Subject: Cell sorting chip for our new instrument

We build cell sorters for research laboratories. We need the microfluidic chip at the heart of one: a flat chip that lines up cells from a suspension, shows them to a microscope and sends chosen ones to a collecting line. We expect to use 500 a year. Cells are up to 20 µm across and reach the optics at up to 20,000 a second. They must pass in single file and in focus, and a chosen cell must not take its neighbours along. No passage for the sample may be narrower than 40 µm.

The holder exists. It has a flat bed with a window, through which the objective looks up; it can focus through at most 0.5 mm of clear material. Four 2 mm m6 pins stand on 24 x 13.8 mm. Six face seals, 3 mm outside and 1.8 mm bore, press on the upper face with 3 N each. They lie on the long centreline, 8.3, 12 and 15.7 mm either side of the middle: three lines feed, three drain, at up to 2 bar. There is room for a chip of 42 x 21 mm, 0.8 mm thick.

Two piezo stacks with flat 0.8 mm tips stand above the middle, side by side across the flow, with centres adjustable from 2 to 5 mm apart. Each is set with 0.1 µm of preload, moves 1 µm in about 15 µs, and can only press. After a change of chip they must meet it within 0.1 mm of the intended spot. It must be impossible to seat a chip the wrong way round or upside down; we can still alter the holder for this.

Users flush the chip with water, dilute bleach and 70% ethanol, store it at 4 °C and autoclave it at 121 °C. Nothing may leach into the sample.

The maker is a small microfabrication workshop. It has no acid etching, and one person does all the assembly.

The designer's answer:

All sizes are in mm unless marked. x runs along the flow from the middle of the chip.

**1. What the stacks and cells demand**

At 20,000 a second a cell comes every 50 µs on average. The only actuators are two stacks that press by 1 µm, so the sorting pulse is a few nanolitres at most. The load cases are:
- 2 bar in every channel
- a stack pressed in by 1.1 µm, preload included
- six seals at 3 N
- handling by the edges

**2. Push liquid on one side and draw it on the other**

Each stack bends a thin roof over a round chamber beside the main channel, and each chamber opens into the channel through a throat. One stack waits at preload and the other a full stroke in. At each sort they change over, so one chamber expels what the other takes in. The next sort uses the return stroke and moves its cell to the other side.

A roof 1.9 across sweeps about half its area times the stroke: 2.84 mm² x 1 µm / 2 = 1.4 nl. In a channel 0.1 deep and 0.24 wide, a cell on the axis moves 1.4 nl / (0.1 x 0.24) = about 60 µm. I estimate that 45 µm takes it into an outer branch.

- One stack working alone gives half the shift, 30 µm, and adds a surge to the stream. It loses.
- A channel 0.2 deep also gives only 30 µm. I set the depth at 0.1, which leaves some margin over 45 µm.

**3. Glass, silicon, glass**

- A moulded polymer chip would yield under the pulse, because its modulus is some 25 times below that of glass, and many clear grades soften near 121 °C.
- Channels etched into glass need acid, which the workshop lacks. Acid also cuts sideways as fast as down, so a wall 0.045 thick and 0.1 high would vanish.

I therefore cut the channels right through a silicon layer 0.1 thick and close them with borosilicate 3.3 glass above and below. Deep reactive ion etching gives upright walls, and one pattern sets every gap. The glass expands nearly as silicon does, so the layers can be joined by anodic bonding at 350 °C and 1 kV, without glue. The sample meets only glass and silicon.

**4. Centring cells in width, then in depth**

The sample enters at x = -8.3. Sheath liquid from x = -12 divides into the equal arms of a loop 0.45 wide and squeezes the sample from both sides at x = -4.8.

Squeezing in depth needs liquid from above and below. Two more patterned layers would do it, at the price of two more aligned bonds for the one person who assembles. Instead, the outer loop, fed at x = -15.7, stops 1.25 short of the axis on each side at x = -2.7. A shallow groove in each glass carries its liquid over and under the silicon left there. One plunge of a 150 diamond wheel cuts each groove: 0.05 deep, 0.44 wide and 5.5 long, so it runs out inside the loop. About 2.4 of straight channel is left for the optics before the throats.

**5. Throats, fork and vents**

- The throats are 0.06 wide through a wall 0.045 thick. Their lips are rounded by 0.015.
- The fork's tips stand 0.33 past the throats' centreline. They are 0.04 thick and leave a centre mouth of 0.06 and outer mouths of 0.05.
- Unmoved cells go to waste at x = 8.3. Both outer branches curve round that port, merge and reach the collecting port at x = 12.
- A dead-end chamber would trap air, and a bubble would swallow the stroke. Each chamber therefore has a vent to x = 15.7. It is a serpentine 0.1 wide and about 72 long, against a throat 0.045 long, so almost nothing escapes through it during a pulse.

**6. The cover is the spring**

The cover is 0.13 thick. A clamped plate pressed by the rim of a 0.8 tip has a rate of about 1.9 N/µm. The silicon and base give a little, so I estimate 1.37 N/µm. Then 1.1 µm takes 1.5 N, and the push on the liquid brings the stack's load to 1.9 N.

Rim stress is 23 MPa per newton for a rigid clamp, so 35 MPa at 1.5 N; with the give of the rim I estimate 28 MPa. I allow 45 MPa on polished, unscratched glass. The 28 is for a centred tip; the higher stress with a tip 0.1 off has still to be worked out before release, and if it passes 45 the cover must be thinner. Stress for a given stroke grows with thickness: at 0.2 the 28 would become up to 28 x 0.2/0.13 = 43 MPa, which leaves little for a tip off centre. At 2 bar the roof carries 0.75 x 0.2 x (0.95/0.13)² = 8 MPa.

**7. Islands that must stay connected**

The channels ring three islands of silicon. Loose islands would not get the bonding voltage when the cover goes on. Six ties, 0.05 wide and 0.02 thick, join them to the silicon around them. The ties lie under the cover and leave 0.08 clear beneath.

**8. Fitting the holder one way only**

The outline is 37 x 18.5. That holds the end seals, which reach x = 17.2, and leaves at least 1.2 outside the pin holes. The holes are 2.1 across, so the chip can shift by 0.05 on the pins. In the base they flare by 0.1 a side to lead the pins in. The pin pattern is symmetrical, so one corner at the outlet end is cut off by 2. A post added to the holder there blocks a chip that is turned or upside down.

**Making**
- **Base:** borosilicate sheet 0.4 thick, cut, grooved by the wheel, diamond drilled and polished.
- **Cover:** the same sheet and wheel setting, with six ports of 1.4 as well. It is thinned to 0.13 only after bonding.
- **Channel layer:** a wafer masked and etched part-way through, so that its uncut back holds islands, tips and lips. The etch is shallower at the ties.
- **Bought:** polished glass sheet and silicon wafers. There are no other bought parts.

**Assembly**
1. Clean the base and lay it groove up. Lay the silicon on it pattern down, align by the pin holes and bond.
2. Lap and polish the silicon to 0.1. This opens the channels. Wash them while they are open.
3. Align the cover, still 0.4 thick, groove inward, and bond.
4. Plug the ports with wax, then lap and polish the cover to 0.13.
5. Dissolve the wax, rinse, and test for leaks and flow.

**Check against the brief**
- **Single file, in focus:** not shown yet; the sheath flows that narrow the sample to one cell in width and depth have to be worked out, then tested.
- **20,000 a second, neighbours left alone:** missed at the full rate, by my estimates; to be tested as well. At an estimated 2.3 m/s cells are 115 µm apart on average, and a neighbour at that distance moves 60 / cosh(π x 115/240) = 25 µm, below the 45 needed; but cells come at random, and one within about 60 µm would go along. Two chosen cells in a row go to opposite sides, so each loses that 25 and keeps only 35: at the full rate the chip may miss them. Your instrument's control must therefore be set to let a chosen cell go to waste if another is within 80 µm of it, where a neighbour still moves 60 / cosh(π x 80/240) = 37 µm, or if the last sort was less than 300 µm ahead, where a sort still moves its neighbour by 60 / cosh(π x 300/240) = 2 µm. At the full rate the first rule alone gives up 1 - exp(-2 x 80/115) = 75% of the chosen cells, so release waits for your answer: can you accept that, or would you rather send fewer cells a second at the same stream speed? A lower rate has still to be worked out from the loss you can accept, and the model below doesn't have it.
- **Passages of 40 µm:** met; the narrowest is 50.
- **Room of 42 x 21 x 0.8:** met, at 37 x 18.5 x 0.63.
- **Clear material up to 0.5:** met, at 0.4 of glass and 0.05 of liquid to the cells.
- **Stack spacing of 2 to 5:** met; the chambers' centres are 2.23 apart.
- **Stacks within 0.1:** play takes 0.05. The holes' position must keep within the rest; to be tested.
- **Seals and ports:** met; a 1.4 port lies inside the 1.8 bore even with the play. A seal presses with 3 N / 4.5 mm² = 0.66 MPa, which puts about 0.5 x 0.66 x (0.45/0.13)² = 4 MPa in the cover where it crosses a sheath loop, against the 45 I allow.
- **Wrong seating:** met, with the post.
- **2 bar:** met by the glass, with 8 MPa in the roofs where I allow 45; the bonds are to be tested.
- **Cleaning, storage, autoclave, leaching:** the materials suit, if bleach is kept dilute and brief; bond life over repeated cycles is to be tested.
- **500 a year:** ten a week; yield is to be tested.

**Weak spots still open**
- The bond on the 0.045 chamber wall is the weakest joint. I estimate 18 MPa of pull at full stroke, about as much as anodic bonds usually hold. Trial bonds of this width must be pulled apart before release; unless they hold with margin, the wall must be thicker, which would lengthen the throat.
- The membranes' fatigue life is unknown, and a scratch takes away their margin. Chips must be cycled at full stroke before release. Nothing on the chip stops a stack from cracking one, so preload must stay under 0.3 µm. Can your instrument limit the setting force to 0.4 N?
- Held at one end, the chip sees over 30 MPa across the pin holes from 1 N at the other, and more at their edges. It must be lifted by its long edges.

design.py (build123d, millimetres) builds the pieces and their assembly, and ends with product, the parts list, where each made piece names the folder of its shop programs. Its other words: bodies: what moves as one, the first standing still; joins: how the copies of a body hold; order: each copy with the way it comes from, and how far; stands: false if it is held, hung or bolted down; mounted: what a wall, door or bench holds; part_of: the larger machine; yearly: how many are made in a year; spec: the ratings, loads, sizes and flows of such a product.

FILE: design.py
from math import asin, atan2, cos, hypot, sin

from build123d import *


# Each layer lies flat in its own coordinates: x along the flow, the origin between the pump throats.
LENGTH, WIDTH = 37, 18.5
KEY = 2  # one corner at the outlet end is cut off, and tells the right way round in the holder
BASE_T = 0.4
COVER_T = 0.13  # over the chambers it is the pumps' membrane
SILICON_T = 0.1  # also the depth of every channel, kept small so that a short pump stroke shifts a cell far

# Fixation holes, for the holder's ISO 8734 pins 2 m6, which centre the membranes within 0.05
FIX_D, FIX_X, FIX_Y = 2.1, 24, 13.8
FIX_FLARE = 0.1  # a side, in the base
FIX_HOLES = [(i * FIX_X / 2, j * FIX_Y / 2) for i in (-1, 1) for j in (-1, 1)]

# Flat ports for the holder's face seals: three inlets, three outlets
PORT_D, PORT_FIRST, PORT_PITCH = 1.4, 8.3, 3.7
WASTE_X, COLLECT_X, VENT_X = (PORT_FIRST + k * PORT_PITCH for k in range(3))
SAMPLE_X, SIDE_SHEATH_X, DEPTH_SHEATH_X = -WASTE_X, -COLLECT_X, -VENT_X
PORTS = [(x, 0) for x in (DEPTH_SHEATH_X, SIDE_SHEATH_X, SAMPLE_X, WASTE_X, COLLECT_X, VENT_X)]

# Focusing: the main channel, and the sheath loops by their centrelines (left leg, right leg, height)
MAIN_W, LOOP_W, LOOP_R = 0.24, 0.45, 0.4
INNER_LOOP = (-10.9, -4.8, 2.95)
OUTER_LOOP = (-14.6, -2.7, 6.1)
BRIDGE = 2.5  # gap in the outer loop; a groove in each glass spans it and feeds from above and below
GROOVE_X = OUTER_LOOP[1]
GROOVE_R, GROOVE_DEPTH = 0.5, 0.05  # round in section, as wide as the loop
WHEEL_R = 75

# Pump chambers, and the serpentines that vent them
CHAMBER_D, CHAMBER_WALL, THROAT_W = 1.9, 0.045, 0.06
CHAMBER_Y = MAIN_W / 2 + CHAMBER_WALL + CHAMBER_D / 2
FINE_W = 0.1
WAVES, WAVE_SPAN, WAVE_LOW, WAVE_HIGH = 16, 14.3, 2.6, 4.5
WAVE_R = WAVE_SPAN / (2 * WAVES - 1) / 2

# Fork: two tips leave three mouths, which widen to FINE_W at FLARE_X
FORK_X, FLARE_X, TIP_T, MOUTH_W = 0.33, 1, 0.04, 0.06
FORK_R = 1.2  # the outer branches' bend round the waste port
LIP_R = 0.015  # on the tips and on the lips of the throats

# The channels ring three islands. Two thin ties under the cover join each to the silicon round it, so that the layer
# is one piece and the bonding voltage reaches all of it. They leave 0.08 clear, more than the mouths
TIE_W, TIE_L, TIE_T = 0.05, 0.6, 0.02
TIE_PAIRS = [(sum(INNER_LOOP[:2]) / 2, INNER_LOOP[2] / 2), (WASTE_X, FORK_R), (WAVE_SPAN - WAVE_R, WAVE_HIGH)]


def outline(side=-1):
    """The chip's corners; the cut one lies on that side of the centreline."""
    x, y = LENGTH / 2, side * WIDTH / 2
    return [(-x, -y), (x, -y), (x, y - side * KEY), (x - KEY, y), (-x, y)][::side]


def sheath_loop(left, right, height):
    with BuildSketch() as loop:
        with Locations(((left + right) / 2, 0)):
            RectangleRounded(right - left + LOOP_W, height + LOOP_W, LOOP_R + LOOP_W / 2)
            RectangleRounded(right - left - LOOP_W, height - LOOP_W, LOOP_R - LOOP_W / 2, mode=Mode.SUBTRACT)
    return loop.sketch


def teardrop(nose, radius):
    """A wedge that runs from the points of its nose, at a tangent, into a round about the waste port."""
    x, y = nose[-1]
    slope = asin(radius / hypot(WASTE_X - x, y)) - atan2(y, WASTE_X - x)
    tangent = (WASTE_X - radius * sin(slope), radius * cos(slope))
    with BuildSketch() as drop:
        with BuildLine():
            Polyline((FORK_X, 0), *nose, tangent)
            RadiusArc(tangent, (WASTE_X + radius, 0), radius)
            mirror(about=Plane.XZ)
        make_face()
    return drop.sketch


def fork():
    """Two collecting branches that merge behind the waste port, and the waste branch between them."""
    with BuildSketch() as branches:
        Polygon((FORK_X, 0), (WASTE_X, 0), (WASTE_X, FINE_W / 2), (FLARE_X, FINE_W / 2), (FORK_X, MOUTH_W / 2), align=None)
        mirror(about=Plane.XZ)
        outside = teardrop([(FORK_X, MAIN_W / 2)], FORK_R + FINE_W / 2)
        inside = teardrop([(FORK_X, MOUTH_W / 2 + TIP_T), (FLARE_X, MAIN_W / 2)], FORK_R - FINE_W / 2)
        add(outside - inside)
    return branches.sketch


def serpentines():
    """One from each chamber; they meet on the centreline."""
    crest, trough = WAVE_HIGH - WAVE_R, WAVE_LOW + WAVE_R
    with BuildSketch() as bend:
        Circle(WAVE_R + FINE_W / 2)
        Circle(WAVE_R - FINE_W / 2, mode=Mode.SUBTRACT)
        split(bisect_by=Plane.XZ, keep=Keep.BOTTOM)
    with BuildSketch() as vents:
        for k, foot in enumerate([CHAMBER_Y] + [trough] * (2 * WAVES - 2) + [0]):
            with Locations((2 * k * WAVE_R, (foot + crest) / 2)):
                Rectangle(FINE_W, crest - foot)
        with Locations([((4 * k + 1) * WAVE_R, crest) for k in range(WAVES)]):
            add(bend.sketch)
        with Locations([((4 * k + 3) * WAVE_R, trough) for k in range(WAVES - 1)]):
            add(bend.sketch, rotation=180)
        mirror(about=Plane.XZ)
    return vents.sketch


def channel_pattern():
    """All that is cut through the silicon: one pattern sets every gap."""
    straights = [
        (DEPTH_SHEATH_X, OUTER_LOOP[0], MAIN_W),
        (SIDE_SHEATH_X, INNER_LOOP[0], MAIN_W),
        (SAMPLE_X, FORK_X, MAIN_W),
        (WASTE_X + FORK_R, COLLECT_X, FINE_W),
        (WAVE_SPAN, VENT_X, MAIN_W),
    ]
    with BuildSketch() as channels:
        # sheath loops
        add(sheath_loop(*OUTER_LOOP))
        with Locations((GROOVE_X, 0)):
            Rectangle(2 * LOOP_W, BRIDGE, mode=Mode.SUBTRACT)
        add(sheath_loop(*INNER_LOOP))
        # chambers, throats, vents and fork
        with Locations((0, CHAMBER_Y), (0, -CHAMBER_Y)):
            Circle(CHAMBER_D / 2)
        Rectangle(THROAT_W, 2 * CHAMBER_Y)
        add(serpentines())
        add(fork())
        # main channel, ports and their stubs
        for x0, x1, width in straights:
            with Locations(((x0 + x1) / 2, 0)):
                Rectangle(x1 - x0, width)
        with Locations(PORTS):
            Circle(PORT_D / 2)
        # rounded lips and tips
        lips = [v for v in channels.vertices() if abs(v.X) < THROAT_W and abs(v.Y) < MAIN_W]
        tips = [v for v in channels.vertices() if abs(v.X - FORK_X) < LIP_R and abs(v.Y) < MOUTH_W + TIP_T]
        fillet(lips + tips, LIP_R)
        # fixation holes
        with Locations(FIX_HOLES):
            Circle(FIX_D / 2)
    return channels.sketch


def make_channel_layer(stock=0):
    """Until it is bonded to the base, it stands on the uncut back of its wafer, which is then lapped away."""
    with BuildPart() as layer:
        with BuildSketch(Plane.XY.offset(-stock)):
            Polygon(*outline(), align=None)
            add(channel_pattern(), mode=Mode.SUBTRACT)
        extrude(amount=SILICON_T + 2 * stock)
        with BuildSketch(Plane.XY.offset(SILICON_T - TIE_T)):
            with Locations([(x, side * y) for x, y in TIE_PAIRS for side in (-1, 1)]):
                Rectangle(TIE_W, TIE_L)
        extrude(amount=TIE_T + stock)
    return layer.part


def pane(thickness, corners):
    """A glass layer with its sheath groove, the bonded face on z = 0."""
    with BuildPart() as glass:
        with BuildSketch():
            Polygon(*corners, align=None)
        extrude(amount=thickness)
        with Locations((GROOVE_X, 0, GROOVE_DEPTH - WHEEL_R)):
            Torus(WHEEL_R - GROOVE_R, GROOVE_R, rotation=(0, 90, 0), mode=Mode.SUBTRACT)
    return glass.part


BASE_OUTLINE = outline(side=1)  # the base lies turned over


def make_base():
    with BuildPart() as base:
        add(pane(BASE_T, BASE_OUTLINE))
        with Locations([(x, y, BASE_T) for x, y in FIX_HOLES]):
            CounterSinkHole(FIX_D / 2, FIX_D / 2 + FIX_FLARE, counter_sink_angle=90)
    return base.part


def make_cover():
    """It is bonded as thick as the base, and lapped down on the chip."""
    with BuildPart() as cover:
        add(pane(COVER_T, outline()))
        with Locations(FIX_HOLES):
            Hole(FIX_D / 2)
        with Locations(PORTS):
            Hole(PORT_D / 2)
    return cover.part


UPRIGHT = Location((0, 0, WIDTH / 2), (-90, 0, 0))

if __name__ == "__main__":
    assembly = Compound(children=[
        UPRIGHT * Rot(180, 0, 0) * make_base(),  # Base-1
        UPRIGHT * make_channel_layer(),  # Channel layer-1
        UPRIGHT * Pos(0, 0, SILICON_T) * make_cover(),  # Cover-1
    ])


def place(x, y, z):
    """A point of the channel layer, in the product's frame."""
    return list((UPRIGHT * Pos(x, y, z)).position)


GLASS = {"material": "borosilicate glass 3.3", "finish": "clear"}
SILICON = {"material": "crystal silicon", "finish": "black silicon"}
COPIES = ["Base-1", "Channel layer-1", "Cover-1"]
BAR = 2  # highest feed pressure; 0.8 drives the stream at 2.3 m/s. At a proof of 6 bar the membranes carry 24 MPa

# The instrument's two stacks, with flat 0.8 tips, only press. One waits at the preload, the other a stroke further in,
# and at each sort they change over. A stroke sweeps 1.44 nl and shifts a cell 64 microns in 16 microseconds, where 45
# reach an outer branch. Pressed in fully, a membrane carries 28 MPa. The preload must stay under 0.0003 (0.4 N).
PRELOAD, STROKE = 0.0001, 0.001
MEMBRANE_RATE, PULSE_N = 1370, 0.4  # N/mm under the tip, and the push that drives the liquid
STACK_N = round(MEMBRANE_RATE * (PRELOAD + STROKE) + PULSE_N, 1)
OUTER_FACE = SILICON_T + COVER_T
ROUTES = [(SAMPLE_X, WASTE_X), (SAMPLE_X, COLLECT_X), (SIDE_SHEATH_X, WASTE_X), (DEPTH_SHEATH_X, WASTE_X), (SIDE_SHEATH_X, VENT_X)]

product = {
    "name": "Microfluidic cell sorting chip",
    "yearly": 500,
    "part_of": "cell sorter",
    "stands": False,
    "mounted": ["Base-1"],  # in use it is clamped on the bed of the instrument's holder
    "pieces": {
        "Base": {"folder": "base", **GLASS},
        "Channel layer": {"folder": "channel_layer", **SILICON},
        "Cover": {"folder": "cover", **GLASS},
    },
    "bodies": {"chip": COPIES},  # the two membranes flex by microns and have no joint
    "joins": [["Channel layer-1", glass, "weld"] for glass in ("Base-1", "Cover-1")],
    "order": [{"put": ["Base-1"]}] + [{"put": [copy], "from": [0, 1, 0], "travel": 5} for copy in COPIES[1:]],
    "spec": {
        "size": [LENGTH, BASE_T + OUTER_FACE, WIDTH],
        "grams": 0.9,
        "mates": [],
        "wetted": COPIES,
        "meets": ["water", "ethanol", "bleach", "autoclave"],  # bleach only dilute and briefly
        "range_c": [4, 121],
        "bar": BAR,
        "loads": [
            {"in": "Cover-1", "bar": BAR},
            {"on": "Cover-1", "newtons": STACK_N, "way": [0, -1, 0], "at": place(0, CHAMBER_Y, OUTER_FACE)},
        ],
        "flows": [
            {"of": "water", "bar": BAR, "in": place(a, 0, SILICON_T), "out": place(b, 0, SILICON_T), "bore": 0.045}
            for a, b in ROUTES
        ],
        "acts": [
            {"act": "lift", "mate": "bench", "grip": "Channel layer-1", "at": place(DEPTH_SHEATH_X, WIDTH / 2, SILICON_T / 2),
             "by": ["weight"], "curve": [[0, 0.01], [30, 0.01]], "source": "worked"},
            {"act": "seat on the pins", "mate": "chip holder", "grip": "Channel layer-1", "at": place(0, WIDTH / 2, SILICON_T / 2),
             "by": ["holes rubbing on the holder's pins"], "curve": [[0, 0], [0.5, 0.05], [2.9, 0.05], [3, 1]], "source": "guessed"},
            {"act": "clamp the port seals", "mate": "holder clamp with six face seals", "grip": "Cover-1", "at": place(COLLECT_X, PORT_D, OUTER_FACE),
             "by": ["squeeze of the holder's seals"], "curve": [[0, 0], [0.1, 8], [0.2, 18]], "source": "worked, for guessed seals 3 x 1.8 x 1"},
            {"act": "set a stack on its membrane", "mate": "piezoelectric stack", "grip": "Cover-1", "at": place(0, CHAMBER_Y, OUTER_FACE),
             "by": ["bending of the glass over the chamber"], "curve": [[0, 0], [PRELOAD, MEMBRANE_RATE * PRELOAD]], "source": "worked"},
            {"act": "take off the pins", "mate": "chip holder", "grip": "Channel layer-1", "at": place(0, WIDTH / 2, SILICON_T / 2),
             "by": ["adhesion of the seals"], "curve": [[0, 0], [0.1, 0.3], [0.3, 0.05], [3, 0.01]], "source": "guessed"},
        ],
    },
}
